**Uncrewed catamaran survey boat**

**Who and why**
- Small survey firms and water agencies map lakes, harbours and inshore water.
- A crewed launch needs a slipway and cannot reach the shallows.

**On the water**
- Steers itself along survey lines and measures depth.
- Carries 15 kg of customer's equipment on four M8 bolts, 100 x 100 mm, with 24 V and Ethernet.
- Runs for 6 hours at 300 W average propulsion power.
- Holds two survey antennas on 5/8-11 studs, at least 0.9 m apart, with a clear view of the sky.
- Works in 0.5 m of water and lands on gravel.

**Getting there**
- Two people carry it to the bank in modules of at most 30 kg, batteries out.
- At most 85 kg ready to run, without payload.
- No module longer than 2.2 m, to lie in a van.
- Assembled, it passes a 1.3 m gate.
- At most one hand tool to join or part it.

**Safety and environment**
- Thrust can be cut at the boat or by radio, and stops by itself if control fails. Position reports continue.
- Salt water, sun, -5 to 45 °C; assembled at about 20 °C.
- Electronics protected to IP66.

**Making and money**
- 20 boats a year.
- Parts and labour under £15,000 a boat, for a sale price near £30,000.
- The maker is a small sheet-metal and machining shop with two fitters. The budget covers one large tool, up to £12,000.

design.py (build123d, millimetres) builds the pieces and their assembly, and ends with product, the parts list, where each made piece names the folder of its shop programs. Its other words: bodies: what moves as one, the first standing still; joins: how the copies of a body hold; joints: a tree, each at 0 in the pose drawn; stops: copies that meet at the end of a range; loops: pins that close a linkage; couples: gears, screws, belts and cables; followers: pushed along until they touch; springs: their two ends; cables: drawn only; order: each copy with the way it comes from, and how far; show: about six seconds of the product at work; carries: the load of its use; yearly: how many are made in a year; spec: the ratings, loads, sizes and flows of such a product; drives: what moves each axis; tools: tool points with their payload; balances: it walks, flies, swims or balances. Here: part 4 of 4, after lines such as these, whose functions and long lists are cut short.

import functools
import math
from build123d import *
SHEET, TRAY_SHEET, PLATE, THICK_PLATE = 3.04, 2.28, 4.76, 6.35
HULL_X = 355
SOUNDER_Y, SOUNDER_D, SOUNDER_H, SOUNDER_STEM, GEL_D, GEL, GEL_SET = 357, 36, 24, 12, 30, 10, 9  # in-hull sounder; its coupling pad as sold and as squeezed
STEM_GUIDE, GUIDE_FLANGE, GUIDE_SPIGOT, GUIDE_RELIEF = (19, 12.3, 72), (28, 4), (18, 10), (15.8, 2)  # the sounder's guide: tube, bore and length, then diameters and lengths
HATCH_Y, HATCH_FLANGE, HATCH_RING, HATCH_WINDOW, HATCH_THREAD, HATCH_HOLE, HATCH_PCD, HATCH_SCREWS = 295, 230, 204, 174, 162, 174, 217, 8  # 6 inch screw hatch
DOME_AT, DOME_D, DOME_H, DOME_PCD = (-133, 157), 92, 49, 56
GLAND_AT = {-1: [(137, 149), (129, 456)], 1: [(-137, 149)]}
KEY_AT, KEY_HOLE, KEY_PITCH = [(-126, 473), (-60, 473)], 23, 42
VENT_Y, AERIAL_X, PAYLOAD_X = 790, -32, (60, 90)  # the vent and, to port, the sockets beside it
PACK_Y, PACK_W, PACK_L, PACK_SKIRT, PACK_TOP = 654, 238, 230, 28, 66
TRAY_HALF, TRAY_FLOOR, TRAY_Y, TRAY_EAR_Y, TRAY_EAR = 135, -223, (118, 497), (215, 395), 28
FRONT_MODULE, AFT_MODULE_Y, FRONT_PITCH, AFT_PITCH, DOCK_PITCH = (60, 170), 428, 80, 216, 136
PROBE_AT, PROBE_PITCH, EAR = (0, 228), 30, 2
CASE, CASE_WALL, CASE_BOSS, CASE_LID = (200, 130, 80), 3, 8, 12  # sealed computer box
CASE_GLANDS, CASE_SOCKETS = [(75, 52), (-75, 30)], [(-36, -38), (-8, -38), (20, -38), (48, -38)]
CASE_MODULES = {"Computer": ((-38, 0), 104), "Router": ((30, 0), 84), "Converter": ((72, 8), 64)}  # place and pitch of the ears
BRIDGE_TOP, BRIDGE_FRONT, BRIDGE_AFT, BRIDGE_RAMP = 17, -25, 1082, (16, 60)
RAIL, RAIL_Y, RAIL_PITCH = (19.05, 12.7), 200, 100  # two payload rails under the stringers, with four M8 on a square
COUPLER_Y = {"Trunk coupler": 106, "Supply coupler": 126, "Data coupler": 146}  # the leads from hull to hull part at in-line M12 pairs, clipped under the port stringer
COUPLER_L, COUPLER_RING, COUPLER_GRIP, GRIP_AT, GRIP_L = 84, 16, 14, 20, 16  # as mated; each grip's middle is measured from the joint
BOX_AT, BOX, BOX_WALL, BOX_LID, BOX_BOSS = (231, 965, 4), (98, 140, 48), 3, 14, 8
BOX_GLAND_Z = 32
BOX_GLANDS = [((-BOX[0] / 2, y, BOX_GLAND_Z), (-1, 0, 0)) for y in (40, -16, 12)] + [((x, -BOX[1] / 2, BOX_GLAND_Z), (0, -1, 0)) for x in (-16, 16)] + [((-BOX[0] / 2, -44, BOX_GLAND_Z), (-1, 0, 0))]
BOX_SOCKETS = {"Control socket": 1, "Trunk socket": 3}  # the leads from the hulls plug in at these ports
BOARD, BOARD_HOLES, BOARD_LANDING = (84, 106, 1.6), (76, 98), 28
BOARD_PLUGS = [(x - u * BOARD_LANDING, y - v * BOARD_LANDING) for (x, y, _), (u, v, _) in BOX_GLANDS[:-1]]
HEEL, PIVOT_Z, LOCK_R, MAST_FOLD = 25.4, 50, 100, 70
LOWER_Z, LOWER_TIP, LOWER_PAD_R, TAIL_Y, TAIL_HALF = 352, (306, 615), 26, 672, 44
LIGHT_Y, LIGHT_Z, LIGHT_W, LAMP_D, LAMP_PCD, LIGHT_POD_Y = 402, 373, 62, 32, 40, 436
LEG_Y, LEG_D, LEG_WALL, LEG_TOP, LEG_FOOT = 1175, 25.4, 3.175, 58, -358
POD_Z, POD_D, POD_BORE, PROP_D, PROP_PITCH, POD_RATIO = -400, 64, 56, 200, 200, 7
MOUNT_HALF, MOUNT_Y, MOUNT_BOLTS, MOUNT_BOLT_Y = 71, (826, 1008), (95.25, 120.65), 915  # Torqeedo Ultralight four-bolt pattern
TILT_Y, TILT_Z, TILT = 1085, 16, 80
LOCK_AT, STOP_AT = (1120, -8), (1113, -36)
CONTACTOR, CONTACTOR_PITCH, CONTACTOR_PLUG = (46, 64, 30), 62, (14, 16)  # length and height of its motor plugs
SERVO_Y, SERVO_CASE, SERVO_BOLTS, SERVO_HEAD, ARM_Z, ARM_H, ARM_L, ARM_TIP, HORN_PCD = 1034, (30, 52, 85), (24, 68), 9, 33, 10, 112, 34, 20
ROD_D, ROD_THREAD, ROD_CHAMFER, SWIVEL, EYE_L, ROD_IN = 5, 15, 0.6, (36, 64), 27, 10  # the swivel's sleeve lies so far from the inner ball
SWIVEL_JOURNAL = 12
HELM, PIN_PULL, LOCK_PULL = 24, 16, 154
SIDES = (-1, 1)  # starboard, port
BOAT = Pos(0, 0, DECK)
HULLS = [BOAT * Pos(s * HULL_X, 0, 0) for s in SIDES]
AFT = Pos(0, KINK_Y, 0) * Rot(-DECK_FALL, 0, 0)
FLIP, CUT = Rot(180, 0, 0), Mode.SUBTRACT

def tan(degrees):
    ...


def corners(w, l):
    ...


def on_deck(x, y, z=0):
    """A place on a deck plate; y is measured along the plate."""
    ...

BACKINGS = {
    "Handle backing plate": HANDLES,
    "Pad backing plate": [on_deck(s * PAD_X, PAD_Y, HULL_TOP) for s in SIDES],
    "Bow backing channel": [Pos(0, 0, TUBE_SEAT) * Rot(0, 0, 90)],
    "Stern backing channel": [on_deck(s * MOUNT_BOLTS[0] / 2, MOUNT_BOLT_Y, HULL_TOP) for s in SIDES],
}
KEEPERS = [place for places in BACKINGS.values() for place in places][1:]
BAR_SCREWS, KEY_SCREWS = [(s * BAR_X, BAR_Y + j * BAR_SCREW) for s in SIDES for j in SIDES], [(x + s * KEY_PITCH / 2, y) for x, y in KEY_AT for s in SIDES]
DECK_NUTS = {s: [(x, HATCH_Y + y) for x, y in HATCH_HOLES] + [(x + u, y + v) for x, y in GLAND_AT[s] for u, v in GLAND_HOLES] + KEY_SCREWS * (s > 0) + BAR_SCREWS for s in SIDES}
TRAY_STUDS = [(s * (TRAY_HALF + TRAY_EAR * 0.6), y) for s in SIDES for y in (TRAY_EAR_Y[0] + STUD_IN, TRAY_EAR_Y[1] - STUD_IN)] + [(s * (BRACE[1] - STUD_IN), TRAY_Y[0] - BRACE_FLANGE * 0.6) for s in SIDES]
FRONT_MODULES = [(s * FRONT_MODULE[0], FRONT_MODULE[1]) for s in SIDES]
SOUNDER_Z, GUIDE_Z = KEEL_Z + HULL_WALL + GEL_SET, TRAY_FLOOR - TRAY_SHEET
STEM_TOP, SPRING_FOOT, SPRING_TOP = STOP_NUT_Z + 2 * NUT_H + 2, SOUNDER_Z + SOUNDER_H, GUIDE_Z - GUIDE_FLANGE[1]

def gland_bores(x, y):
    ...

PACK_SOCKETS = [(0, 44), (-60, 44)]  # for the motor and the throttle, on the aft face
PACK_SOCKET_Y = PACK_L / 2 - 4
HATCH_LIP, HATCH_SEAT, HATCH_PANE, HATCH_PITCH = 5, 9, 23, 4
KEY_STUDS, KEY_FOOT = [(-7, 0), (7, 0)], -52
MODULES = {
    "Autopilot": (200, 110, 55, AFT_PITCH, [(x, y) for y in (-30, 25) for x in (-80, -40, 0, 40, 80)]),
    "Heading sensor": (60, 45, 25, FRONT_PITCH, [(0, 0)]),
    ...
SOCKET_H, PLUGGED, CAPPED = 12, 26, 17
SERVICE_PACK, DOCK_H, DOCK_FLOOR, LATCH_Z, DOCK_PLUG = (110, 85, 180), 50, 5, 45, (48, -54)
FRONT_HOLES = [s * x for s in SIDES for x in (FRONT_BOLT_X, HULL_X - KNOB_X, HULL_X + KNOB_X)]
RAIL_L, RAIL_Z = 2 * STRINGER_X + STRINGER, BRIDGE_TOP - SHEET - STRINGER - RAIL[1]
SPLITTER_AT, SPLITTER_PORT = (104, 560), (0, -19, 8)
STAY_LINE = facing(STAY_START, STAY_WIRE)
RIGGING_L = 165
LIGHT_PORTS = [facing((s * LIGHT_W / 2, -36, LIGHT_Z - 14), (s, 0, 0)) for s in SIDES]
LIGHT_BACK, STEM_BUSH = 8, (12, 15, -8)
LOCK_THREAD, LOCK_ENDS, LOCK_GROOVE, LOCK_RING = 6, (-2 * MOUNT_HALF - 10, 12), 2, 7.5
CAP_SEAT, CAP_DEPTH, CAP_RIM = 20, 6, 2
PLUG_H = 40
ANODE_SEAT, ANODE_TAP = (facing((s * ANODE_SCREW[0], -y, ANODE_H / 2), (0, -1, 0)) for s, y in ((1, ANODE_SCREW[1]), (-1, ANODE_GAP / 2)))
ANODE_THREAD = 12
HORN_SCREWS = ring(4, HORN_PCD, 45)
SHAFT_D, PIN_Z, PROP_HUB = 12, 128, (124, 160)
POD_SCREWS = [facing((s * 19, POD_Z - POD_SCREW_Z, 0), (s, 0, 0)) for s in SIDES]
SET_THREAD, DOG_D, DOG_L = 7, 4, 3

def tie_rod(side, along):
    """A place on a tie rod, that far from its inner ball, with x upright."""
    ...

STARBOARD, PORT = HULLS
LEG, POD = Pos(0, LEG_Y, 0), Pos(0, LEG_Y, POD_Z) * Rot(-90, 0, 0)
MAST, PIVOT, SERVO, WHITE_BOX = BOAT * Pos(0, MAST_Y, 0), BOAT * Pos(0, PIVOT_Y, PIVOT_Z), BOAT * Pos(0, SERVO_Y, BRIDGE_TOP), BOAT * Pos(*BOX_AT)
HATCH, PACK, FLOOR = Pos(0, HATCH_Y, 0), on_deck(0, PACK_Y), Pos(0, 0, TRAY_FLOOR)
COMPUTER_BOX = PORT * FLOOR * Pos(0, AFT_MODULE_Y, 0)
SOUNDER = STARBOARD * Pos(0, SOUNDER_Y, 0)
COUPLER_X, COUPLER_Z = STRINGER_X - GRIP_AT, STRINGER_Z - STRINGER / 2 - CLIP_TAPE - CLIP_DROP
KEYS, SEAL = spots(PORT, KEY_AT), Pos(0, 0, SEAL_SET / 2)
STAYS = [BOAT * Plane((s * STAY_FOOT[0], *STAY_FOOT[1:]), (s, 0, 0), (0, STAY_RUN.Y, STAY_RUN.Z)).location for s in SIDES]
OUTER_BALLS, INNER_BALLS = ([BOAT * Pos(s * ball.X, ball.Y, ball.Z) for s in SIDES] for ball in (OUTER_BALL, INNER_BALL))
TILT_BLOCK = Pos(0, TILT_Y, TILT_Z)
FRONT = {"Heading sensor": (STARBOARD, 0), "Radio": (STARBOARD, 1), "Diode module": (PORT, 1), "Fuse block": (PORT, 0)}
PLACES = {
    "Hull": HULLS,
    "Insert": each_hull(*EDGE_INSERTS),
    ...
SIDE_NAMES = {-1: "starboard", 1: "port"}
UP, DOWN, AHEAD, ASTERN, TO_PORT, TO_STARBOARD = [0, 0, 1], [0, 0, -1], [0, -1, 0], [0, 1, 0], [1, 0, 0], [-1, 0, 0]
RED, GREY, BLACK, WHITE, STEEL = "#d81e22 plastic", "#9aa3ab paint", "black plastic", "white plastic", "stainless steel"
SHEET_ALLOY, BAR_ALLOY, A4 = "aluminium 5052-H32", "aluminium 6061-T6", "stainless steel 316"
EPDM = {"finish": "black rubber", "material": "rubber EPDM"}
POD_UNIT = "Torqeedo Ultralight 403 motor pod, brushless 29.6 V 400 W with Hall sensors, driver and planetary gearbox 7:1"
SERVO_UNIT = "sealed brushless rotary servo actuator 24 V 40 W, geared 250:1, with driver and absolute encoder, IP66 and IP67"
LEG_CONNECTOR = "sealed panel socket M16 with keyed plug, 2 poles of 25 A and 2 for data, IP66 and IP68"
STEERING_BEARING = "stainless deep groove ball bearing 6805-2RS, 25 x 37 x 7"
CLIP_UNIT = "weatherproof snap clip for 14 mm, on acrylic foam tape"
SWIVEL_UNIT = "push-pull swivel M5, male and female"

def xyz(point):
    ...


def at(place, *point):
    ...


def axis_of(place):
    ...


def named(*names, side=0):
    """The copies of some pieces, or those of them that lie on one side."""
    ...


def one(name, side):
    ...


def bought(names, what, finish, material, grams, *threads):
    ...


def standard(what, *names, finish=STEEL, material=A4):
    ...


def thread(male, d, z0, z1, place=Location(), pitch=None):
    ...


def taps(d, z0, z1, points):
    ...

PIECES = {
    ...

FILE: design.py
    **bought("Trunk socket", "sealed panel socket M12 with O-ring, leads and T-coded plug, 4 poles of 12 A, IP66 and IP67", BLACK, "PA6-GF30", 12, thread(True, 12, 0, -10, pitch=1.5)),
    **bought("Lead splitter", "moulded Y splitter for 12 V 4 A and Ethernet, with keyed push-pull plug, IP66 and IP67", BLACK, "TPU", 30),
    **bought("Supply coupler", "in-line M12 plug and socket, L-coded, 4 poles of 16 A, IP66 and IP68", BLACK, "TPU", 35),
    **bought("Trunk coupler", "in-line M12 plug and socket, A-coded, 5 poles of 4 A, IP66 and IP68", BLACK, "TPU", 30),
    **bought("Data coupler", "in-line M12 plug and socket, D-coded, for Ethernet, IP66 and IP68", BLACK, "TPU", 30),
    **bought("Coupler clip", CLIP_UNIT, BLACK, "PA6", 1),
    **bought("Clip tape", CLIP_UNIT, "black rubber", "foam", 0.3),
    **bought("Tube cap", "ribbed plug for flat oval tube 51 x 19", "#4a5056 plastic", "LDPE", 4),
    **bought("Eye bolt", "eye bolt M6x14", STEEL, A4, 12, thread(True, 6, 0, -14)),
    **bought("Stay", "swaged stay, 2.5 mm wire rope with toggle fork and M5 stud", STEEL, A4, 55, thread(True, 5, RIGGING_L - 25, RIGGING_L + 30, STAY_LINE)),
    **bought("Rigging screw", "rigging screw M5 with toggle fork", STEEL, A4, 60, thread(False, 5, RIGGING_L, RIGGING_L - 40, STAY_LINE)),
    **bought("Stay pin", "ball-detent clevis pin 5 x 14", STEEL, A4, 4),
    **bought("Stem bush", "knurled heat-set insert M12x1.5", "brass", "brass C360", 4, thread(False, 12, 0, STEM_BUSH[2], pitch=1.5)),
    **bought("Grommet", "push-in sealing grommet for a 5 mm cable", "black rubber", "rubber EPDM", 0.3),
    **bought("Lamp", "white LED masthead lamp 12 V 2 W, IP66 and IP67", WHITE, "PC", 30),
    **bought("Top light", "LED status beacon 12 V 0.5 W, M12, IP66 and IP67", WHITE, "PC", 10, thread(True, 12, 0, -8, pitch=1.5)),
    **bought("Dome camera", "mini dome network camera 12 V 3 W, M12 stem, IP66 and IP67", WHITE, BAR_ALLOY, 150, thread(True, 12, 0, 8, pitch=1.5)),
    **bought("Dome camera lens", "mini dome network camera 12 V 3 W, M12 stem, IP66 and IP67", BLACK, "glass", 8),
    **bought("Whip antenna", "whip antenna 869 MHz with M16 stud base", BLACK, "ABS", 120, thread(True, 16, 0, -22, pitch=1.5)),
    **bought("Antenna nut", "antenna base nut M16x1.5", STEEL, A4, 22, thread(False, 16, 0, 14, pitch=1.5)),
    **bought("Camera mount", "action camera with its own cell, in a dive housing on an adhesive mount", BLACK, "PC", 35),
    **bought("Action camera", "action camera with its own cell, in a dive housing on an adhesive mount", "#a9adb2 plastic", "PC", 135),
    **bought("Camera lens", "action camera with its own cell, in a dive housing on an adhesive mount", BLACK, "PC", 15),
    **bought("Tilt bolt", "hexagon bolt with plain shank to ISO 4014, M8x160", STEEL, A4, 70, thread(True, 8, -160, -132)),
    **bought("Mast bolt", "hexagon bolt with plain shank to ISO 4014, M8x60", STEEL, A4, 29, thread(True, 8, -60, -38)),
    **bought("Set screw", "dog point set screw to ISO 4028, M6x10", STEEL, A4, 1.3, thread(True, 6, 0, -SET_THREAD)),
    **bought("Lock lever", "lever handle with M6 bush", BLACK, "PA6-GF30", 14, thread(False, LOCK_THREAD, 4, LOCK_ENDS[1] + 1)),
    **bought("Tilt washer", "rubber washer 13 x 32 x 4", "black rubber", "rubber EPDM", 3),
    **bought("Motor contactor", "sealed in-line DC contactor 48 V 30 A, normally open, coil 24 V 2 W with suppressor, data cores passed through, IP66 and IP67", BLACK, "PBT-GF30", 110),
    **bought("Leg socket", LEG_CONNECTOR, WHITE, "PBT-GF30", 9, thread(True, 16, 0, -8, pitch=1.5)),
    **bought("Leg plug", LEG_CONNECTOR, BLACK, "PA6-GF30", 18),
    **bought("Anode half", "half of a split zinc collar anode for a 1 inch shaft", "zinc", "zinc", 58, thread(False, 4, 0, ANODE_THREAD, ANODE_TAP)),
    "Wave washer": {"bought": "wave spring washer 25.5 x 31 x 0.4, 3 high, 40 N at 1.6", "finish": STEEL, "material": "stainless spring steel 301", "grams": 0.8, "flexible": True},
    **bought("Tolerance ring", "corrugated tolerance ring for a 37 mm bearing in a 39 mm bore, 6.5 wide", STEEL, "stainless spring steel 301", 2.5),
    **bought("Pod housing", POD_UNIT, "#1c1e21 paint", "aluminium A356", 520, *(thread(False, 6, 0, -6, screw) for screw in POD_SCREWS)),
    **bought("Pod nose", POD_UNIT, "#1c1e21 paint", "aluminium A356", 110),
    **bought("Pod tail", POD_UNIT, "#1c1e21 paint", "aluminium A356", 190),
    **bought("Pod O-ring", POD_UNIT, "black rubber", "rubber NBR", 1),
    **bought("Pod driver board", POD_UNIT, "green plastic", "FR4", 25),
    **bought("Pod stator", POD_UNIT, "copper", "electrical steel M270-35A", 350),
    **bought("Pod rotor", POD_UNIT, STEEL, "steel C45", 210),
    **bought("Rotor bearing", POD_UNIT, STEEL, "bearing steel 100Cr6", 4),
    **bought("Pod ring gear", POD_UNIT, "blackened steel", "case-hardening steel 16MnCr5", 150),
    **bought("Propeller shaft", POD_UNIT, STEEL, A4, 230, thread(True, 8, PROP_HUB[1] + 12, PROP_HUB[1] - 2)),
    **bought("Shaft bearing", POD_UNIT, STEEL, "bearing steel 100Cr6", 21),
    **bought("Shaft seal", POD_UNIT, "black rubber", "rubber NBR", 4),
    **bought("Propeller", "two-blade propeller 200 x 200", "#e8641e plastic", "PA6-GF30", 90),
    **bought("Steering servo", SERVO_UNIT, "#c8202a paint", BAR_ALLOY, 620),
    **bought("Servo output", SERVO_UNIT, "#c8202a paint", BAR_ALLOY, 30, *taps(4, ARM_Z - BRIDGE_TOP, SERVO_HEAD + 0.5, HORN_SCREWS)),
    **bought("Steering bearing outer", STEERING_BEARING, STEEL, "stainless steel 420", 14),
    **bought("Steering bearing inner", STEERING_BEARING, STEEL, "stainless steel 420", 8),
    **bought("Swivel stud", SWIVEL_UNIT, STEEL, A4, 6, thread(True, 5, EYE_L - ROD_IN, SWIVEL[0] - 4)),
    **bought("Swivel sleeve", SWIVEL_UNIT, STEEL, A4, 10, thread(False, 5, SWIVEL[1], SWIVEL[1] - 12)),
    **bought("Rod end", "rod end bearing M5, 5 mm bore, with high-misalignment spacers", STEEL, A4, 14, thread(False, 5, -EYE_L, 14 - EYE_L)),
    **bought("Rod end ball", "rod end bearing M5, 5 mm bore, with high-misalignment spacers", STEEL, A4, 4),
    **standard("ISO7380 M3x6", "Board screw"),
    **standard("ISO7380 M3x8", "Lamp screw"),
    **standard("ISO7380 M3x12", "Housing screw with nylon patch"),
    **standard("ISO7380 M4x6", "Module screw with thread lock", "Contactor screw with thread lock"),
    **standard("ISO7380 M4x8", "Tray screw with nylon patch", "Dome screw", "White box screw"),
    **standard("ISO7380 M4x12", "Hatch screw", "Switch screw", "Lid screw", "Servo screw"),
    **standard("ISO7380 M4x16", "Gland screw"),
    **standard("ISO7380 M5x20", "Deck screw"),
    **standard("ISO7380 M5x16", "Tiller screw", "Shelf screw"),
    **standard("ISO4762 M4x16", "Arm screw", "Bar screw", "Anode screw with thread lock"),
    **standard("ISO4762 M5x20", "Stay bolt"),
    **standard("ISO4762 M5x25", "Rod end screw"),
    **standard("ISO4762 M5x30", "Handle screw", "Pad screw"),
    **standard("ISO10642 M4x12", "Keeper screw with seal and thread lock"),
    **standard("ISO4017 M6x16", "Foot bolt"),
    **standard("ISO4017 M6x30", "Mount bolt"),
    **standard("ISO4017 M8x35", "Bridge bolt"),
    **standard("ISO7040 M5", "Tray nut", "Stay nut", "Shelf nut"),
    **standard("ISO7040 M6", "Foot nut"),
    **standard("ISO7040 M8", "Bridge nut", "Mast nut", "Tilt nut", "Propeller nut"),
    **standard("ISO4035 M5", "Rod nut"),
    **standard("ISO7089 M8", "Bridge washer", "Bracket washer", "Propeller washer"),
    **standard("ISO2338 3x24", "Shear pin"),
    **standard("STUD M5x15", "Tray stud"),
    **standard("NYLON M8", "Mast washer", finish=WHITE, material="PA6"),
    **standard("INSERT M3x6", "Lamp insert", finish="brass", material="brass C360"),
    **standard("ORING 177x3", "Flange O-ring", "Hatch O-ring", **EPDM),
    **standard("ORING 74x2", "Dome O-ring", **EPDM),
    **standard("ORING 38x2", "Gland O-ring", **EPDM),
    **standard("ORING 28x2", "Switch O-ring", **EPDM),
    **standard("ORING 24x2", "Drain O-ring", **EPDM),
    **standard("ORING 7.5x1.5", "Lock pin O-ring", **EPDM),
    **standard("GLAND M12", "Box gland", finish=BLACK, material="PA6"),
}

DECK_PLATE = {-1: "Starboard deck plate-1", 1: "Port deck plate-1"}
POD_FIXED = ("Pod housing", "Pod nose", "Pod tail", "Pod O-ring", "Pod driver board", "Pod stator", "Rotor bearing", "Pod ring gear", "Shaft bearing", "Shaft seal")
CAMERA_PARTS = [[f"{name}-{k}" for name in ("Camera mount", "Action camera", "Camera lens")] for k in (1, 2)]
MAST_WELDMENT = ("Mast tube", "Mast heel", "Mast cap", "Upper spreader", "Lower spreader", "Upper web", "Lower web", "Stay lug")
MAST_GEAR = ("Stay", "Rigging screw", "Stay bolt", "Stay nut", "Light housing", "Lamp insert", "Stem bush", "Grommet", "Housing screw with nylon patch", "Lamp", "Lamp screw", "Top light", "Dome camera", "Dome camera lens", "Whip antenna", "Antenna nut", "Mast knob")
SIDE_BODIES = {
    "tilt block": ("Tilt block", "Tolerance ring", "Steering bearing outer", "Tilt washer"),
    "outboard": ("Leg", "Leg cap", "Leg socket", "Leg plug", "Leg collar", "Wave washer", "Anode half", "Anode screw with thread lock", "Steering bearing inner", "Bearing spacer", "Tiller hub", "Set screw", "Tiller", "Tiller screw", *POD_FIXED),
    "propeller": ("Propeller shaft", "Shear pin", "Propeller", "Propeller washer", "Propeller nut"),
    "rotor": ("Pod rotor",),
    "tie rod": ("Swivel sleeve", "Tie rod"),
    "rod eye": ("Swivel stud",),
    "lock pin": ("Lock pin", "Lock lever", "Lock pin O-ring"),
    "stay pin": ("Stay pin",),
    "hatch": ("Hatch ring", "Hatch window"),
}
KEY_NAMES = ("isolator key", "stop key")
BODIES = {
    "boat": named("Hull"),
    "helm": named("Servo output", "Servo arm", "Arm screw") + named("Rod end ball")[2:] + named("Rod end screw")[2:],
    "sounder": named("Sounder", "Sounder pad", "Sounder nut"),
    "mast": named(*MAST_WELDMENT, *MAST_GEAR) + CAMERA_PARTS[1] + named("Mast washer")[2:],
    **{name: [key] for name, key in zip(KEY_NAMES, named("Key"))},
    **{f"{SIDE_NAMES[s]} {body}": named(*names, side=s) for s in SIDES for body, names in SIDE_BODIES.items()},
}
for s, name in SIDE_NAMES.items():
    (outer_eye, inner_eye), (*rod_nuts, eye_nut) = named("Rod end", side=s), named("Rod nut", side=s)
    BODIES[f"{name} outboard"] += [one("Rod end ball", s), one("Rod end screw", s)]
    BODIES[f"{name} tie rod"] += [outer_eye, *rod_nuts]
    BODIES[f"{name} rod eye"] += [inner_eye, eye_nut]


def joined(how, base, copies):
    return [[copy, base, how] for copy in copies]


# Welds are TIG fillets; the stringers are stitched to the plate, and welded all round to the cross tubes. Pack seats and pads, camera mounts, router antenna, splitter and coupler clips are self-adhesive.
# Screws in tapped metal and the set screws get medium thread lock, or a nylon patch where they touch PC, ABS or ASA. The tube knobs have a nylon patch.
# Each upper steering bearing sits on its leg in medium retaining compound; the lower one slides on it, in grease. The pods are bedded on their legs in sealant, and the set screws bond them to it.
# The keeper screws have an O-ring under the head. Each stern handle's plate is drawn into its horn on a cord through one of its holes.
JOINS = [
    *joined("weld", "Bridge plate-1", named("Stringer")),
    *([member, stringer, "weld"] for member in named("Payload rail", "Front tube", "Rear tube") for stringer in named("Stringer")),
    *joined("weld", "Starboard cheek-1", named("Port cheek")),
    *joined("weld", "Mast tube-1", named(*MAST_WELDMENT[1:-1])),
    *joined("weld", "Upper spreader-1", named("Upper web", "Stay lug")),
    *joined("weld", "Lower spreader-1", named("Lower web")),
    *joined("press", "Front tube-1", named("Crush sleeve")[:len(FRONT_HOLES)] + named("Tube cap")[:2]),
    *joined("press", "Rear tube-1", named("Crush sleeve")[len(FRONT_HOLES):] + named("Slide bush") + named("Tube cap")[2:]),
    *joined("press", "Sounder-1", named("Sounder pad")),
    *joined("press", "Bridge plate-1", named("Servo nut")),
    *joined("press", "Light housing-1", named("Lamp insert", "Stem bush", "Grommet")),
    *joined("glue", "Bridge plate-1", ["Camera mount-1", "Lead splitter-1"]),
    *joined("glue", "Stringer-2", named("Clip tape")),
    *([coupler, clip, "snap"] for coupler, clip in zip(named(*COUPLER_Y), named("Coupler clip"))),
    *joined("glue", "Lower spreader-1", ["Camera mount-2"]),
    *joined("glue", "White box lid-1", named("Router antenna")),
    *([blank, f"Deck gland-{k}", "press"] for blank, k in zip(named("Gland blank"), (1, 1, 2))),
    *([bearing, ring, "press"] for bearing, ring in zip(named("Steering bearing outer"), named("Tolerance ring"))),
    *([insert, f"Pack bar-{k // 2 + 1}", "press"] for k, insert in enumerate(named("Bar insert"))),
]
SOUNDER_LIFT = round(GUIDE_Z - STEM_GUIDE[2] - SPRING_FOOT, 2)

SPRINGS = [{"copy": "Sounder spring-1", "from": ["sounder", at(SOUNDER, 0, 0, SPRING_FOOT)], "to": ["boat", at(SOUNDER, 0, 0, SPRING_TOP)]}]
TILTED_DOWN = {f"{name} tilt": 0 for name in SIDE_NAMES.values()}
JOINTS = [
    {"name": "helm", "type": "hinge", "on": "boat", "moves": "helm", "at": at(SERVO, 0, 0, 0), "axis": UP, "range": [-HELM, HELM], "after": TILTED_DOWN},
    # The mast folds until the lower spreader's tail is just clear of the bridge
    {"name": "mast fold", "type": "hinge", "on": "boat", "moves": "mast", "at": at(PIVOT, 0, 0, 0), "axis": TO_STARBOARD, "range": [0, MAST_FOLD],
     "after": {f"{name} stay pin": PIN_PULL for name in SIDE_NAMES.values()}, "holds_by": ["Mast knob-2", "Port cheek-1"]},
    # The sounder follows the keel, which a hull's moulding, wall and warmth put up to 5.5 higher or lower
    {"name": "sounder", "type": "slide", "on": "boat", "moves": "sounder", "at": at(SOUNDER, 0, 0, GUIDE_Z - STEM_GUIDE[2] / 2), "axis": UP, "range": [0, SOUNDER_LIFT]},
    *({"name": name, "type": "hinge", "on": "boat", "moves": name, "at": at(place, 0, 0, 0), "axis": UP, "range": [0, 90], "holds_by": [key, switch]} for name, place, key, switch in zip(KEY_NAMES, KEYS, named("Key"), named("Key switch"))),
]
STOPS = [{"joint": "mast fold", "at": 0, "between": ["Mast tube-1", "Port cheek-1"]}, {"joint": "mast fold", "at": MAST_FOLD, "between": ["Mast knob-2", "Port cheek-1"]}]
STOPS += [{"joint": "sounder", "at": 0, "between": ["Sounder pad-1", "Hull-1"]}, {"joint": "sounder", "at": SOUNDER_LIFT, "between": ["Sounder-1", "Sounder guide-1"]}]
LOOPS, COUPLES, FOLLOWERS = [], [], []
# The legs turn in ball bearings. Under full thrust and way, skegs and propellers ask about 2.2 N m each, which is 8 N m of the helm at full lock
DRIVES = [{"joint": "helm", "by": ["Steering servo-1", "Servo output-1"], "rated": 10, "peak": 20, "speed": 30}]
for k, (s, name) in enumerate(SIDE_NAMES.items()):
    hull, pod = HULLS[k], HULLS[k] * POD
    JOINS += [
        *joined("stake", one("Hull", s), named("Insert", side=s)),
        *([insert, named("Pad backing plate", "Handle backing plate", side=s)[j // 2], "stake"] for j, insert in enumerate(named("Long insert", side=s))),
        *([insert, named("Stern backing channel", "Bow backing channel", side=s)[j // 2], "stake"] for j, insert in enumerate(named("Mount insert", "Tube insert", side=s))),
        *([nut, plate, "press"] for nut, plate in zip(named("Keeper nut", side=s), named(*BACKINGS, side=s)[1:])),
        *joined("glue", one("Bow foam", s), named("Bow backing channel", side=s)),
        *joined("glue", one("Stern foam", s), named("Stern backing channel", side=s)),
        *joined("snap", one("Service dock", s), named("Service pack", side=s)),
        *joined("press", DECK_PLATE[s], named("Tray stud", side=s) + named("Clinch nut", side=s)[:len(DECK_NUTS[s])]),
        *joined("press", one("Equipment tray", s), named("Clinch nut", side=s)[len(DECK_NUTS[s]):]),
        *joined("glue", DECK_PLATE[s], named("Pack seat", side=s)),
        *joined("glue", one("Pack tray", s), named("Pack pad", side=s)),
        *joined("press", one("Tilt block", s), named("Tolerance ring", side=s)),
        *joined("glue", one("Leg", s), [one("Steering bearing inner", s)]),
        *joined("clamp", one("Leg", s), named("Anode half", side=s)),
        *joined("press", one("Leg", s), named("Leg cap", side=s)),
    ]
    JOINTS += [
        {"name": f"{name} hatch", "type": "screw", "on": "boat", "moves": f"{name} hatch", "at": at(hull * HATCH, 0, 0, 0), "axis": UP, "pitch": HATCH_PITCH, "range": [0, 1800], "comes_out": True},
        {"name": f"{name} stay pin", "type": "slide", "on": "boat", "moves": f"{name} stay pin", "at": at(PLACES["Stay pin"][k], 0, 0, 0), "axis": [s, 0, 0], "range": [0, PIN_PULL], "comes_out": True},
        {"name": f"{name} lock pin", "type": "slide", "on": "boat", "moves": f"{name} lock pin", "at": at(hull, 0, *LOCK_AT), "axis": [s, 0, 0], "range": [0, LOCK_PULL], "comes_out": True},
        {"name": f"{name} tilt", "type": "hinge", "on": "boat", "moves": f"{name} tilt block", "at": at(hull, 0, TILT_Y, TILT_Z), "axis": TO_PORT, "range": [0, TILT],
         "after": {f"{name} lock pin": LOCK_PULL, f"{SIDE_NAMES[-s]} tilt": 0}, "holds_by": [one("Tilt washer", s), one("Stern bracket", s)]},
        # The tie rod sets the steering, 39 degrees on the outside of a turn and 40 on the inside, so the hinge lists no range of its own
        {"name": f"{name} steering", "type": "hinge", "on": f"{name} tilt block", "moves": f"{name} outboard", "at": at(hull * LEG, 0, 0, 0), "axis": UP},
        {"name": f"{name} tie rod", "type": "ball", "on": f"{name} outboard", "moves": f"{name} tie rod", "at": at(OUTER_BALLS[k], 0, 0, 0), "axis": UP},
        {"name": f"{name} swivel", "type": "hinge", "on": f"{name} tie rod", "moves": f"{name} rod eye", "at": at(tie_rod(s, SWIVEL[0] + SWIVEL_JOURNAL / 2), 0, 0, 0), "axis": axis_of(tie_rod(s, 0))},
        {"name": f"{name} propeller", "type": "hinge", "on": f"{name} outboard", "moves": f"{name} propeller", "at": at(pod, 0, 0, PIN_Z), "axis": ASTERN},
        {"name": f"{name} rotor", "type": "hinge", "on": f"{name} outboard", "moves": f"{name} rotor", "at": at(pod, 0, 0, 40), "axis": ASTERN},
    ]
    STOPS += [{"joint": f"{name} tilt", "at": angle, "between": [one("Tilt block", s), named("Tilt sleeve", side=s)[1]]} for angle in (0, TILT)]
    LOOPS.append({"type": "ball", "between": [f"{name} rod eye", "helm"], "at": at(INNER_BALLS[k], 0, 0, 0), "axis": UP})
    # As the outboard tilts, the tie rod rolls with it; the inner eye meets its ball's spacer, which turns it in the swivel
    FOLLOWERS.append({"joint": f"{name} swivel", "between": [named("Rod end", side=s)[1], named("Rod end ball", side=s)[1]], "pushed": True})
    COUPLES.append({"follows": f"{name} rotor", "drive": f"{name} propeller", "ratio": POD_RATIO, "between": [one("Pod rotor", s), one("Propeller shaft", s)], "unit": True})
    DRIVES.append({"joint": f"{name} propeller", "by": [one("Pod stator", s), one("Pod rotor", s)], "rated": 2.6, "peak": 3.5, "speed": 7200})


def laid(body, frame, *polygon):
    """Points and headings along a polygon whose corners are rounded as widely as they can be."""
    points = [(frame * Pos(*p)).position for p in polygon]
    ways = [(b - a).normalized() for a, b in zip(points, points[1:])]
    reach = [0, *(max(tan(a.get_angle(b) / 2), 1e-6) for a, b in zip(ways, ways[1:])), 0]
    room = [(b - a).length / (t + u or 1) for a, b, t, u in zip(points, points[1:], reach, reach[1:])]
    marks = [(points[0], ways[0])]
    for corner, a, b, t, radius in zip(points[1:], ways, ways[1:], reach[1:], map(min, room, room[1:])):
        crown = [(corner + (b - a).normalized() * radius * (math.hypot(1, t) - 1), (a + b).normalized())] if t > 0.3 else []
        marks += [(corner - a * radius * t, a), *crown, (corner + b * radius * t, b)]
    marks.append((points[-1], ways[-1]))
    return [[body, xyz(p), xyz(way)] for (p, way), (q, _) in zip(marks, marks[1:] + marks[:1]) if (p - q).length > 3]


def cable(d, *runs, finish="black rubber"):
    return {"d": d, "finish": finish, "through": [point for run in runs for point in run]}


def lead(d, frame, *polygon, finish="black rubber"):
    return cable(d, laid("boat", frame, *polygon), finish=finish)


def shifted(side, *points):
    """Points of one hull, in the boat's frame."""
    return [(x + side * HULL_X, y, z) for x, y, z in points]


def rise(x, y, *heights):
    return [(x, y, z) for z in heights]


def plug(module, k, z):
    """From a module's socket up to a height."""
    x, y = FRONT_MODULES[FRONT[module][1]] if module in FRONT else (0, AFT_MODULE_Y)
    _, _, h, _, sockets = MODULES[module]
    return rise(x + sockets[k][0], y + sockets[k][1], TRAY_FLOOR + h + SOCKET_H, z)


def through_deck(side, gland, bore, low, high):
    """Up through one bore of a deck gland."""
    return rise(*gland_bores(*GLAND_AT[side][gland])[bore], low, high)


def from_pack(k, reach):
    return [tuple(on_deck(PACK_SOCKETS[k][0], PACK_Y + PACK_SOCKET_Y + y, PACK_SOCKETS[k][1]).position) for y in (0, reach)]


def from_board(k, reach=50):
    """From the drive board out through one of the white box's ports."""
    mouth, way = Vector(BOX_AT) + Vector(BOX_GLANDS[k][0]), Vector(BOX_GLANDS[k][1])
    inside = Vector(BOX_AT) + Vector(*BOARD_PLUGS[k], BOX_GLAND_Z)
    return [(inside.X, inside.Y, BOX_AT[2] + BOX_BOSS + 2 + BOARD[2]), tuple(inside), tuple(mouth + way * reach)]


def to_socket(name, reach):
    """Up to a plug on the white box."""
    return [xyz((PLACES[name][0] * Pos(0, 0, z)).position - BOAT.position) for z in (reach, PLUGGED)]


def into_case(k, y0, y1):
    return [(CASE_GLANDS[k][0], y, TRAY_FLOOR + CASE_GLANDS[k][1]) for y in (y0, y1)]


def from_lid(k, z):
    """From a plug on the computer box up to a height."""
    return rise(CASE_SOCKETS[k][0], AFT_MODULE_Y + CASE_SOCKETS[k][1], TRAY_FLOOR + CASE[2] + CASE_LID + PLUGGED, z)


def aft_deck(*points):
    """Points measured along and square to the aft deck."""
    return [tuple(on_deck(*point).position) for point in points]


def from_contactor(end, reach):
    return aft_deck(*((0, MOUNT_BOLT_Y + end * (CONTACTOR[1] / 2 + CONTACTOR_PLUG[0] + y), PLATE + CONTACTOR_PLUG[1]) for y in (0, reach)))


def key_leads(d, key, socket, x, z):
    start = plug("Fuse block", socket, z)
    return [lead(d, PORT, *((u + s * 3, v, w) for u, v, w in start), (x + s * 3, 250, z), (x + s * 3, 400, z), *rise(KEY_AT[key][0] + stud, KEY_AT[key][1], z, KEY_FOOT), finish="red rubber") for s, (stud, _) in zip(SIDES, KEY_STUDS)]


def under_bridge(d, coupler, starboard, port):
    """Both halves of a lead from hull to hull, which meet in their coupler."""
    y = COUPLER_Y[coupler]
    inner, outer = ([(COUPLER_X + s * (COUPLER_L / 2 + x), y, COUPLER_Z) for x in (0, 17)] for s in SIDES)
    return [lead(d, BOAT, *shifted(-1, *starboard), (-160, y + 8, 46), (-112, y, -45), (-8, y - 8, -72), *inner[::-1]), lead(d, BOAT, *shifted(1, *port[::-1]), (156, y + 8, 46), *outer[::-1])]


def hitch(side):
    """A rope's end with its tail: wound round its own standing part, after a turn through the bow handle."""
    knot = [(8 * math.cos(a), -96 - 2 * k, 5 + 8 * math.sin(a)) for k in range(9) for a in [math.radians(90 * k)]]
    return shifted(side, (-24, -90, 20), *knot, (22, -135, -4), (22, -135, -42), (-22, -131, -42), (-22, -130, 0), (0, -114, 5), (0, -92, 5))


DOCK_LEAD = rise(DOCK_PLUG[0], HATCH_Y + DOCK_PLUG[1], TRAY_FLOOR + DOCK_H, -135)
TO_COIL = aft_deck(*rise(0, MOUNT_BOLT_Y, PLATE + CONTACTOR[2] + SOCKET_H + 30, PLATE + CONTACTOR[2] + SOCKET_H))
PLUG_TOP = LEG_TOP + CAP_RIM + PLUG_H
SPLITTER_TOP = [rise(SPLITTER_AT[0], SPLITTER_AT[1] + s * 7, BRIDGE_TOP + 55, BRIDGE_TOP + 19) for s in SIDES]
LIGHT_ENDS = [(0, LIGHT_POD_Y + 2, LIGHT_Z - 21), (9, LIGHT_Y + 18, LIGHT_Z - 5)]  # at the camera's stem and the lamp's back
LIGHT_LEADS = [[end, *(tuple((MAST * port * Pos(0, 0, z)).position - BOAT.position) for z in (-21, 22))] for end, port in zip(LIGHT_ENDS, LIGHT_PORTS)]
COIL_AT, STROP = (132, 562), {3: [(-8, 46, 6), (-6, 20, 20), (0, -8, 16), (0, -31, 16), (0, -42, 16), (0, -47, -8)], 7: [(0, -14, 16), (0, -27, 16)]}
CABLES = [
    # Motor cables: pack to contactor, contactor to the plug on the leg, and the pod's own lead inside the leg
    *(lead(9, hull, *from_pack(0, 30), *from_contactor(-1, 30)[::-1]) for hull in HULLS),
    *(cable(9, laid(f"{name} outboard", hull, *rise(0, LEG_Y, PLUG_TOP, PLUG_TOP + 4)), laid(f"{name} tilt block", hull, (0.4 * lean, 1146, 134), (0.47 * lean, 1139, 134)),
            laid("boat", hull, (lean, 1068, 74), (0.7 * lean, 1030, 26), *from_contactor(1, 28)[::-1])) for hull, name, lean in zip(HULLS, SIDE_NAMES.values(), (44, 20))),
    *(cable(9, laid(f"{name} outboard", hull, *rise(0, LEG_Y, POD_Z - 6, LEG_TOP - CAP_DEPTH))) for hull, name in zip(HULLS, SIDE_NAMES.values())),
    # From hull to hull: the starboard dock's supply, the trunk between fuse block and autopilot, and the Ethernet between autopilot and router
    *under_bridge(7, "Supply coupler", [*DOCK_LEAD, (110, 180, -95), *through_deck(-1, 0, 3, -50, 46)], [*through_deck(1, 0, 2, 46, -50), *plug("Diode module", 0, -100)[::-1]]),
    *under_bridge(7, "Trunk coupler", [*plug("Autopilot", 4, -85), (100, 220, -85), *through_deck(-1, 0, 2, -55, 46)], [*through_deck(1, 0, 3, 46, -85), *plug("Fuse block", 0, -125)[::-1]]),
    *under_bridge(6, "Data coupler", [*plug("Autopilot", 3, -75), (85, 360, -62), (85, 215, -62), *through_deck(-1, 0, 0, -40, 46)],
                  [*through_deck(1, 0, 1, 46, -55), (-95, 205, -55), (-95, 350, -55), *from_lid(0, -62)[::-1]]),
    # Mast trunk, and the trunk to the drive board
    lead(7, BOAT, *shifted(1, *from_lid(1, -42), (-78, 355, -42), (-78, 215, -42), *through_deck(1, 0, 0, -42, 46)), (212, 215, 46), (205, 270, 9), (205, 410, 9), (140, 455, 25), (SPLITTER_AT[0], 490, 25), (SPLITTER_AT[0], SPLITTER_AT[1] + SPLITTER_PORT[1] - PLUGGED, BRIDGE_TOP + SPLITTER_PORT[2])),
    lead(6.5, BOAT, *shifted(1, *plug("Fuse block", 1, -130), *through_deck(1, 0, 4, -95, 46)), (226, 205, 46), (229, 255, 14), (226, 400, 24), (135, 480, 26), (128, 610, 21), (150, 790, 22), (160, 845, 30), *to_socket("Trunk socket", 46)),
    # Control leads: autopilot to drive board and to each pack's throttle socket, drive board to the contactors' coils and to the servo
    lead(6, BOAT, *shifted(-1, *plug("Autopilot", 9, -115), *through_deck(-1, 1, 3, -85, 88)), (-190, 500, 88), (-170, 560, 14), (-164, 700, 22), (-84, 795, 21), (-72, 935, 21), (38, 945, 21), *to_socket("Control socket", 70)),
    lead(6, BOAT, *shifted(-1, *plug("Autopilot", 8, -90), *through_deck(-1, 1, 2, -45, 75)), (-262, 500, 104), (-240, 560, 104), (-183, 580, 30), (-183, 700, 0), (-188, 792, 28), (-340, 810, 42), *shifted(-1, *from_pack(1, 42)[::-1])),
    lead(6, BOAT, *shifted(-1, *plug("Autopilot", 6, -125), *through_deck(-1, 1, 4, -95, 70)), (-180, 505, 70), (-158, 565, 24), (-152, 690, 22), (-80, 775, 21), (60, 785, 21), (190, 792, 30), *shifted(1, *from_pack(1, 30)[::-1])),
    lead(5, BOAT, *from_board(2), (60, 970, 21), (-36, 974, 21), (-134, 990, 22), (-200, 950, 30), (-280, 920, 48), *shifted(-1, *TO_COIL)),
    lead(5, BOAT, *from_board(4, 22), from_board(4, 37)[-1], (300, 858, 44), *shifted(1, *TO_COIL)),
    lead(6, BOAT, *from_board(0), (70, SERVO_Y, BRIDGE_TOP + 4.5), (SERVO_CASE[0] / 2 + 4, SERVO_Y, BRIDGE_TOP + 4.5)),
    # Inside the white box, from the drive board to the backs of its two sockets
    *(lead(5, BOAT, *from_board(k, -10)) for k in BOX_SOCKETS.values()),
    # The router's coaxial lead, from its deck socket to the antenna in the white box
    lead(4, BOAT, *shifted(1, *aft_deck(*rise(AERIAL_X, VENT_Y, PLUGGED, 62))), (190, 800, 40), (120, 862, 30),
         *((BOX_AT[0] + x, BOX_AT[1] + y, BOX_AT[2] + z) for x, y, z in ((-106, BOX_GLANDS[5][0][1], BOX_GLAND_Z), (-22, BOX_GLANDS[5][0][1], BOX_GLAND_Z), (0, -28, 48), (0, -7, 54)))),
    # Down the mast: the whip's coaxial lead, the camera's lead, the lamp's lead with its link to the beacon, a tie, and the camera's spare lead, which is wound round the mast with its coupler
    cable(5, laid("mast", BOAT, *rise(-LOWER_TIP[0], LOWER_TIP[1], LOWER_Z - 22, 285), (-265, 650, 255)),
          laid("boat", BOAT, (-200, 708, 195), (-172, 708, 36), (-172, 570, 50), (-222, 520, 62), *shifted(-1, *through_deck(-1, 1, 0, 62, -45), (108, 400, -110), (108, 230, -115), *plug("Radio", 1, -120)[::-1]))),
    cable(5, laid("mast", BOAT, *LIGHT_LEADS[0], (-55, 468, 315), (-22, 475, 275), (2, 474, 235), (22, 480, 205)), laid("boat", BOAT, (85, 520, 115), *SPLITTER_TOP[0]), finish=WHITE),
    cable(5, laid("mast", BOAT, *LIGHT_LEADS[1], (53, 474, 315), (24, 490, 280), (24, 490, 215)), laid("boat", BOAT, (88, 540, 118), *SPLITTER_TOP[1])),
    cable(3, laid("mast", BOAT, (0, LIGHT_Y + 18, LIGHT_Z + 7), *rise(0, LIGHT_POD_Y, LIGHT_Z + 7, LIGHT_Z + 23))),
    cable(3, laid("mast", MAST, (0, 21, 268), (28, 21, 268), (28, -30, 268), (-25, -30, 268), (-25, 21, 268), (-4, 21, 268)), finish=BLACK),
    cable(5, laid("mast", MAST, (0, 23, 196), (38, 23, 200), (38, -34, 212), (-22, -34, 204), (-62, -14, 192), (-30, 23, 190), (-4, 23, 195)), finish=WHITE),
    cable(11, laid("mast", MAST, (-27, -32, 202.5), (-3, -34, 206.5)), finish=WHITE),
    # Spare trunk lies coiled and tied by the splitter
    lead(6, BOAT, *((COIL_AT[0] + x, COIL_AT[1] + y, 40 + 1.5 * k) for k, (x, y) in enumerate(corners(100, 120)[i] for i in (0, 2, 3, 1, 0, 2, 3, 1, 0, 2)))),
    lead(3, BOAT * Pos(COIL_AT[0], COIL_AT[1] - 60, 46), (0, 0, 13), (0, 9, 13), (0, 9, -12), (0, -9, -12), (0, -9, 13), (0, -9, 32), finish=WHITE),
    # A wire strop with a ferrule lies in the trough of each tilt block
    *(cable(d, laid(f"{name} tilt block", hull * TILT_BLOCK, *run), finish=STEEL) for hull, name in zip(HULLS, SIDE_NAMES.values()) for d, run in STROP.items()),
    # In the starboard hull
    lead(5, STARBOARD, *plug("Radio", 0, -115), (-76, 200, -100), (-76, 370, -100), *plug("Autopilot", 1, -115)[::-1]),
    lead(5, STARBOARD, *plug("Heading sensor", 0, -135), (-88, 230, -125), *plug("Autopilot", 0, -120)[::-1]),
    lead(5, STARBOARD, *rise(*DOME_AT, -16, -55), (-100, 215, -70), (-100, 420, -70), *plug("Autopilot", 5, -100)[::-1]),
    lead(4, STARBOARD, *rise(*PROBE_AT, TRAY_FLOOR + SOCKET_H, -150), (-66, 228, -150), (-66, 355, -130), *plug("Autopilot", 2, -110)[::-1]),
    cable(5, laid("sounder", STARBOARD, *rise(0, SOUNDER_Y, STEM_TOP, STEM_TOP + 10)), laid("boat", STARBOARD, *rise(0, SOUNDER_Y, STEM_TOP + 40, -95), *plug("Autopilot", 7, -95)[::-1])),
    # In the port hull
    lead(7, PORT, *DOCK_LEAD, *plug("Diode module", 1, -135)[::-1]),
    lead(7, PORT, *plug("Diode module", 2, -130), *plug("Fuse block", 4, -130)[::-1]),
    *key_leads(4, 0, 2, -100, -100),
    *key_leads(3, 1, 3, -72, -85),
    lead(6, PORT, *plug("Fuse block", 5, -115), (80, 222, -115), *into_case(0, 285, 410), (75, 416, TRAY_FLOOR + CASE_BOSS + MODULES["Converter"][2])),
    lead(6, PORT, *plug("Fuse block", 6, -72), (114, 205, -72), (114, 560, -88), (114, 770, -80), *aft_deck(*rise(PAYLOAD_X[0], VENT_Y, -55, -10))),
    lead(6, PORT, *from_lid(3, -62), (122, 460, -62), (122, 740, -62), *aft_deck(*rise(PAYLOAD_X[1], VENT_Y, -42, -10))),
    lead(4, PORT, *from_lid(2, -76), (-15, 500, -76), (-118, 535, -72), (-118, 770, -65), *aft_deck(*rise(AERIAL_X, VENT_Y, -46, -10))),
    lead(4, PORT, *rise(*PROBE_AT, TRAY_FLOOR + SOCKET_H, -193), *into_case(1, 236, AFT_MODULE_Y - MODULES["Computer"][0] / 2)),
    *(lead(3, COMPUTER_BOX, *rise(CASE_MODULES[a][0][0], y, CASE_BOSS + MODULES[a][2], 52), *rise(CASE_MODULES[b][0][0] + 4, y, 52, CASE_BOSS + MODULES[b][2])) for a, b, y in (("Converter", "Router", 20), ("Router", "Computer", -15))),
    *(lead(3, COMPUTER_BOX, *rise(x, y, CASE[2] + CASE_LID - 10, 64), *rise(CASE_MODULES["Router"][0][0] + 6 * k - 12, 4, 64, CASE_BOSS + MODULES["Router"][2])) for k, (x, y) in enumerate(CASE_SOCKETS)),
    lead(3, COMPUTER_BOX, *rise(CASE_SOCKETS[1][0] + 3, CASE_SOCKETS[1][1], CASE[2] + CASE_LID - 10, 56), *rise(*CASE_MODULES["Converter"][0], 56, CASE_BOSS + MODULES["Converter"][2])),
    lead(6.5, BOAT, *hitch(-1), (-318, -50, 10), (-287, 25, 20), (-253, 59, 10), (-179, 66, 14), (-118, 100, 28), (-52, 128, 22), (-20, 102, 22), (25, 150, 24), (90, 140, 48), (150, 135, 72), (211, 62, 42), (250, 40, 20),
         (303, 48, 12), (340, 1, 18), (348, -55, 6), *hitch(1)[::-1], finish="#2b3f6b fabric"),
]


def step(copies, way, travel):
    return {"put": copies, "from": way, "travel": travel}


def put(*names, side=0, way=None, travel=40, only=slice(None)):
    """Steps that bring in each piece's copies, along one way or else along their own axes."""
    batches = {}
    for name in names:
        for copy in named(name, side=side)[only]:
            place = PLACES[name][int(copy.split("-")[-1]) - 1]
            batches.setdefault((name, tuple(way or axis_of(place))), []).append(copy)
    return [step(batch, list(direction), travel) for (_, direction), batch in batches.items()]


def group(name, way, travel, first, *steps):
    """Built aside on its first copies, then brought in as one."""
    return [{"group": name, "steps": [{"put": first}, *steps]}, step([f"@{name}"], way, travel)]


def hull_steps(s):
    name, plate, nuts = SIDE_NAMES[s], DECK_PLATE[s], len(DECK_NUTS[s])
    aft_up, aft_down = axis_of(AFT), axis_of(AFT * FLIP)
    modules = [module for module in ("Autopilot", *FRONT) if named(module, side=s)]
    computer = group("computer box", UP, 250, ["Computer box-1"], *put(*CASE_MODULES, travel=100), *put("Module screw with thread lock", travel=90), *put("Box gland", only=slice(len(CASE_GLANDS))),
                     *put("Gland nut", travel=7, only=slice(len(CASE_GLANDS))), *group("computer lid", UP, 40, ["Computer box lid-1"], *put("Panel socket", "Socket nut", only=slice(len(CASE_SOCKETS)))), *put("Lid screw", only=slice(4))) if s > 0 else []
    sounder = [*put("Sounder guide", way=DOWN), *put("Guide nut"), *put("Sounder spring", way=DOWN, travel=90),
               *group("sounder", DOWN, 150, named("Sounder"), *put("Sounder pad", way=DOWN)), *(step([nut], UP, 40) for nut in named("Sounder nut"))] if s < 0 else []
    # How far each backing plate and channel comes along the hull from the deck opening; all are fast before the foam shuts them in
    bow_plate, *kept = zip(named(*BACKINGS, side=s), (400, -650, -650, -200, -200, 250, -300, -300))
    backings = [move for (plate, way), nut, screw, place in zip(kept, named("Keeper nut", side=s), named("Keeper screw with seal and thread lock", side=s), KEEPERS) for move in (
        {"group": plate, "steps": [{"put": [plate]}, step([nut], axis_of(place * FLIP), 30)]}, {"put": [f"@{plate}"], "path": [[0, 0, -10], [0, way, 0], [0, 0, 200]]}, step([screw], axis_of(place), 40))]
    tray = group(f"{name} tray", DOWN, 30, named("Equipment tray", side=s), *put("Clinch nut", side=s, way=DOWN, only=slice(nuts, None)), *sounder, *put(*modules, "Leak probe", side=s, travel=350), *computer, *put("Service dock", side=s, travel=250),
                 *put("Tray brace", side=s, way=AHEAD), *put("Tray screw with nylon patch", side=s))
    deck = group(f"{name} deck", UP, 350, [plate], *put("Clinch nut", side=s, way=DOWN, only=slice(nuts - len(BAR_SCREWS))), *put("Clinch nut", side=s, way=aft_down, only=slice(nuts - len(BAR_SCREWS), nuts)),
                 *put("Tray stud", side=s, way=UP, only=slice(len(TRAY_STUDS))), *put("Tray stud", side=s, way=aft_up, only=slice(len(TRAY_STUDS), None)), *put("Pack seat", side=s),
                 *(move for k, bar in enumerate(named("Pack bar", side=s)) for move in group(bar, aft_up, 40, [bar], *put("Bar insert", side=s, way=aft_down, only=slice(2 * k, 2 * k + 2)))), *put("Bar screw", side=s),
                 *put("Flange O-ring", "Dome O-ring", "Gland O-ring", "Switch O-ring", "Hatch flange", "Hatch screw", "Satellite dome", "Dome screw", "Deck gland", "Gland screw", "Gland blank", "Vent", "Vent nut", "Payload socket", side=s),
                 *put("Panel socket", "Socket nut", side=s, only=slice(len(CASE_SOCKETS), None)),
                 *([step(list(parts), UP, 70) for parts in zip(named("Key switch"), named("Key"))] if s > 0 else []),
                 *({"put": [screw], "path": [[0, 0, 15], [0, -30, 0], [0, 0, 60]]} for screw in named("Switch screw", side=s)),
                 *tray, *put("Deck beam", "Pack tray", side=s, way=aft_down), *put("Tray nut", side=s), *put("Pack pad", side=s, travel=200))
    return [
        *put("Drain O-ring", side=s), step(named("Drain socket", "Drain plug", side=s), AHEAD, 30),
        {"put": named("Drain nut", side=s), "path": [[0, 450, 0], [0, 0, 300]]},
        *backings, {"put": [bow_plate[0]], "path": [[0, 0, -25], [0, bow_plate[1], 0], [0, 0, 200]]}, *put("Long insert", "Mount insert", "Tube insert", "Insert", side=s),
        {"put": named("Bow foam", side=s), "path": [[0, 260, 0], [0, 0, 300]]}, {"put": named("Stern foam", side=s), "path": [[0, -600, 0], [0, 0, 300]]},
        *put("Handle", "Handle screw", "Deck gasket", side=s), *deck, *put("Deck screw", "Tube pad", "Pad screw", side=s), *put("Stern bracket", side=s, travel=120), *put("Mount bolt", "Motor contactor", "Contactor screw with thread lock", side=s),
    ]


def outboard_steps(s):
    name, bearings = SIDE_NAMES[s], zip(named("Steering bearing outer", side=s), named("Steering bearing inner", side=s))
    leg = group(f"{name} leg", DOWN, 220, named("Leg", side=s), *put("Leg collar", side=s, way=UP, travel=230), *put("Set screw", side=s, only=slice(2, 4)),
                step(named(*POD_FIXED, "Pod rotor", "Propeller shaft", side=s), DOWN, 40), *put("Set screw", side=s, only=slice(4, 6)),
                *put("Wave washer", side=s, travel=210), *put("Bearing spacer", side=s, way=UP, travel=210, only=slice(1, 2)))
    return [
        *group(f"{name} outboard", ASTERN, 300, named("Tilt block", side=s), *put("Tolerance ring", side=s, travel=20), *(step(list(rings), way, 20) for rings, way in zip(bearings, (UP, DOWN))), *leg,
               *put("Bearing spacer", side=s, travel=50, only=slice(1)), *put("Tiller hub", side=s, travel=50), *put("Set screw", side=s, only=slice(2)),
               *put("Tiller", side=s, way=UP), *put("Tiller screw", "Leg cap", side=s), step(named("Leg socket", "Leg plug", side=s), UP, 30), *put("Tilt sleeve", side=s, travel=140, only=slice(1)), *put("Tilt washer", side=s)),
        {"put": named("Tilt sleeve", side=s)[1:], "path": [[0, -18, -10], [0, 0, -280], [s * 400, 0, 0]]}, *put("Bracket washer", side=s), *put("Tilt bolt", side=s, travel=170), *put("Tilt nut", side=s),
        *group(f"{name} lock pin", [s, 0, 0], 170, named("Lock pin", side=s), *put("Lock lever", side=s), *put("Lock pin O-ring", side=s, way=[-s, 0, 0])),
        *(step([half], way, 30) for half, way in zip(named("Anode half", side=s), (AHEAD, ASTERN))), *put("Anode screw with thread lock", side=s, travel=25),
    ]


def tie_rod_steps(s):
    along, back = axis_of(tie_rod(s, 0)), axis_of(tie_rod(s, 0) * FLIP)
    outer, inner = (list(parts) for parts in zip(named("Rod end", side=s), named("Rod end ball", side=s)))
    return [*group(f"{SIDE_NAMES[s]} rod", UP, 30, named("Tie rod", side=s), *put("Rod nut", side=s, way=back, only=slice(1)), *put("Rod nut", side=s, way=along, only=slice(1, 2)), step(outer, along, 20),
                   step(named("Swivel stud", "Swivel sleeve", side=s), back, 20), *put("Rod nut", side=s, way=back, only=slice(2, 3)), step(inner, back, 20)),
            *put("Rod end screw", side=s)]


ORDER = [
    {"put": named("Hull")},
    *hull_steps(-1),
    *hull_steps(1),
    *group("bridge", UP, 150, ["Bridge plate-1"], *put("Front tube", "Rear tube", "Stringer", "Payload rail", "Servo nut", "Crush sleeve", way=DOWN),
           *put("Slide bush", way=DOWN, only=slice(2)), *put("Slide bush", way=UP, only=slice(2, 4)), *put("Tube cap"),
           *put("Bridge bolt", "Bridge washer", "Bridge nut"),
           *group("tabernacle", UP, 30, ["Starboard cheek-1"], *put("Port cheek", way=TO_PORT)), *put("Foot bolt", "Eye bolt", "Foot nut"),
           *group("white box", TO_PORT, 30, ["Box shelf-1"], *put("White box", "White box screw"), *put("Drive board", "Board screw", travel=60), *put("Box gland", only=slice(len(CASE_GLANDS), None)), *put(*BOX_SOCKETS),
                  *put("Gland nut", travel=7, only=slice(len(CASE_GLANDS), None)), *group("white lid", UP, 40, ["White box lid-1"], *put("Router antenna", way=DOWN)), *put("Lid screw", only=slice(4, 8))),
           *put("Shelf screw", "Shelf nut", "Lead splitter"), *(step(list(parts), DOWN, 40) for parts in zip(named("Coupler clip"), named("Clip tape"))),
           step(named("Steering servo", "Servo output"), UP, 100), *put("Servo screw", "Servo arm", "Arm screw")),
    *put("Tube knob"),
    *outboard_steps(-1),
    *outboard_steps(1),
    *tie_rod_steps(-1),
    *tie_rod_steps(1),
    *group("mast", UP, 200, ["Mast tube-1"], *put("Lower spreader", way=ASTERN, travel=80), *put("Upper spreader", "Mast cap"), *put("Upper web", "Lower web", way=DOWN, travel=50), *put("Stay lug", way=AHEAD), *put("Mast heel", way=ASTERN),
           *group("light housing", AHEAD, 40, ["Light housing-1"], *put("Lamp insert", "Stem bush", "Grommet")), *put("Housing screw with nylon patch", travel=90), *put("Lamp", "Lamp screw", "Top light"), step(named("Dome camera", "Dome camera lens"), DOWN, 20), *put("Whip antenna", "Antenna nut"), step(CAMERA_PARTS[1], ASTERN, 80),
           *(move for s in SIDES for move in group(f"{SIDE_NAMES[s]} stay", AHEAD, 40, named("Stay", side=s), *put("Rigging screw", side=s, way=axis_of(STAYS[s > 0] * STAY_LINE * FLIP)))), *put("Stay bolt", "Stay nut")),
    *put("Mast washer", way=ASTERN, travel=140),
    *put("Mast bolt", travel=70),
    *put("Mast nut", "Mast knob", "Stay pin"),
    step(CAMERA_PARTS[0], AHEAD, 60),
    *({"put": named("Propulsion pack", side=s), "path": [xyz(AFT.z_axis.direction * 190), [s * 400, 0, 0]]} for s in SIDES),
    *(step(named("Pack rod", side=s), [s, 0, 0], 340) for s in SIDES),
    *put("Service pack", travel=260),
    *put("Pack knob", "Hatch O-ring"),
    *(step(named("Hatch ring", "Hatch window", side=s), UP, 40) for s in SIDES),
    *put(*COUPLER_Y, way=DOWN),
    *put("Shear pin", "Propeller", "Propeller washer", "Propeller nut", travel=60),
]

product = {
    "name": "Uncrewed catamaran survey boat",
    "yearly": 20,
    "pieces": PIECES,
    "bodies": BODIES,
    "joins": JOINS,
    "joints": JOINTS,
    "stops": STOPS,
    "loops": LOOPS,
    "couples": COUPLES,
    "followers": FOLLOWERS,
    "springs": SPRINGS,
    "drives": DRIVES,
    "tools": [{"on": "Payload rail-1", "at": at(BOAT, 0, RAIL_Y, RAIL_Z), "payload_kg": 15}],
    "carries": [{"on": named("Payload rail"), "newtons": 150}],
    "balances": True,  # it floats; ashore it lies on its keels with the outboards raised
    # Rails
    #   Propulsion, 29.6 V, 14 A a side: each pack, fused at 30 A, feeds the driver in its pod through a 30 A contactor, by the 2 x 4 mm2 motor cable, which also carries the pod's data pair.
    #   Service, 24 V, 2 A running and 11 A peak: two docks, diode module, isolator key, fuse block; 2 x 1.5 mm2. The payload's power socket has a 3 A fuse of its own.
    #   12 V, 3 A: the converter in the computer box feeds computer and router, the mast trunk and, back through the fuse block, the trunk to the autopilot. Sensors take it by their leads.
    # Motors and sensors
    #   Propellers: pod drivers with Hall sensors; each pack's throttle socket has a lead and a port of its own at the autopilot. No brakes.
    #   Helm: driver and absolute encoder in the servo; 24 V, 4 A peak, from the drive board's relay, and its bus from the autopilot, in the servo lead.
    #   Satellite dome, heading sensor, radio, sounder and starboard leak probe: autopilot, a lead each. Port leak probe: computer.
    #   Lamp, beacon and dome camera: computer box, by the mast trunk and the splitter. Whip: coaxial lead to the radio. Strip antenna: coaxial lead to the router.
    # Ethernet: the router's four ports serve the computer, the autopilot (position, heading, time, depth, missions and leak alarms), the dome camera and the payload's data socket.
    # Stop: the second key, the radio stop and the watchdog lie in series with the drive board's relays, which cut the servo and the coils of both motor contactors.
    # Modules: every lead between two of them has a keyed plug on the outside: at a coupler under the bridge, the white box, the splitter, a pack, a contactor, a leg, the whip or a deck socket.
    "cables": CABLES,
    "order": ORDER,
    "show": [
        {"move": {**TILTED_DOWN, "starboard propeller": 1080, "port propeller": 1080}, "seconds": 1.5, "steady": True},
        {"move": {**TILTED_DOWN, "helm": HELM, "starboard propeller": 2160, "port propeller": 2160}, "seconds": 1.5},
        {"move": {**TILTED_DOWN, "helm": -HELM, "starboard propeller": 3600, "port propeller": 3600}, "seconds": 2},
        {"move": {**TILTED_DOWN, "helm": 0, "starboard propeller": 4320, "port propeller": 4320}, "seconds": 1},
    ],
    "spec": {"size": [1600, None, None], "grams": 67000, "volts": 24, "watts": 300, "run_hours": 6, "ip": 66},
}
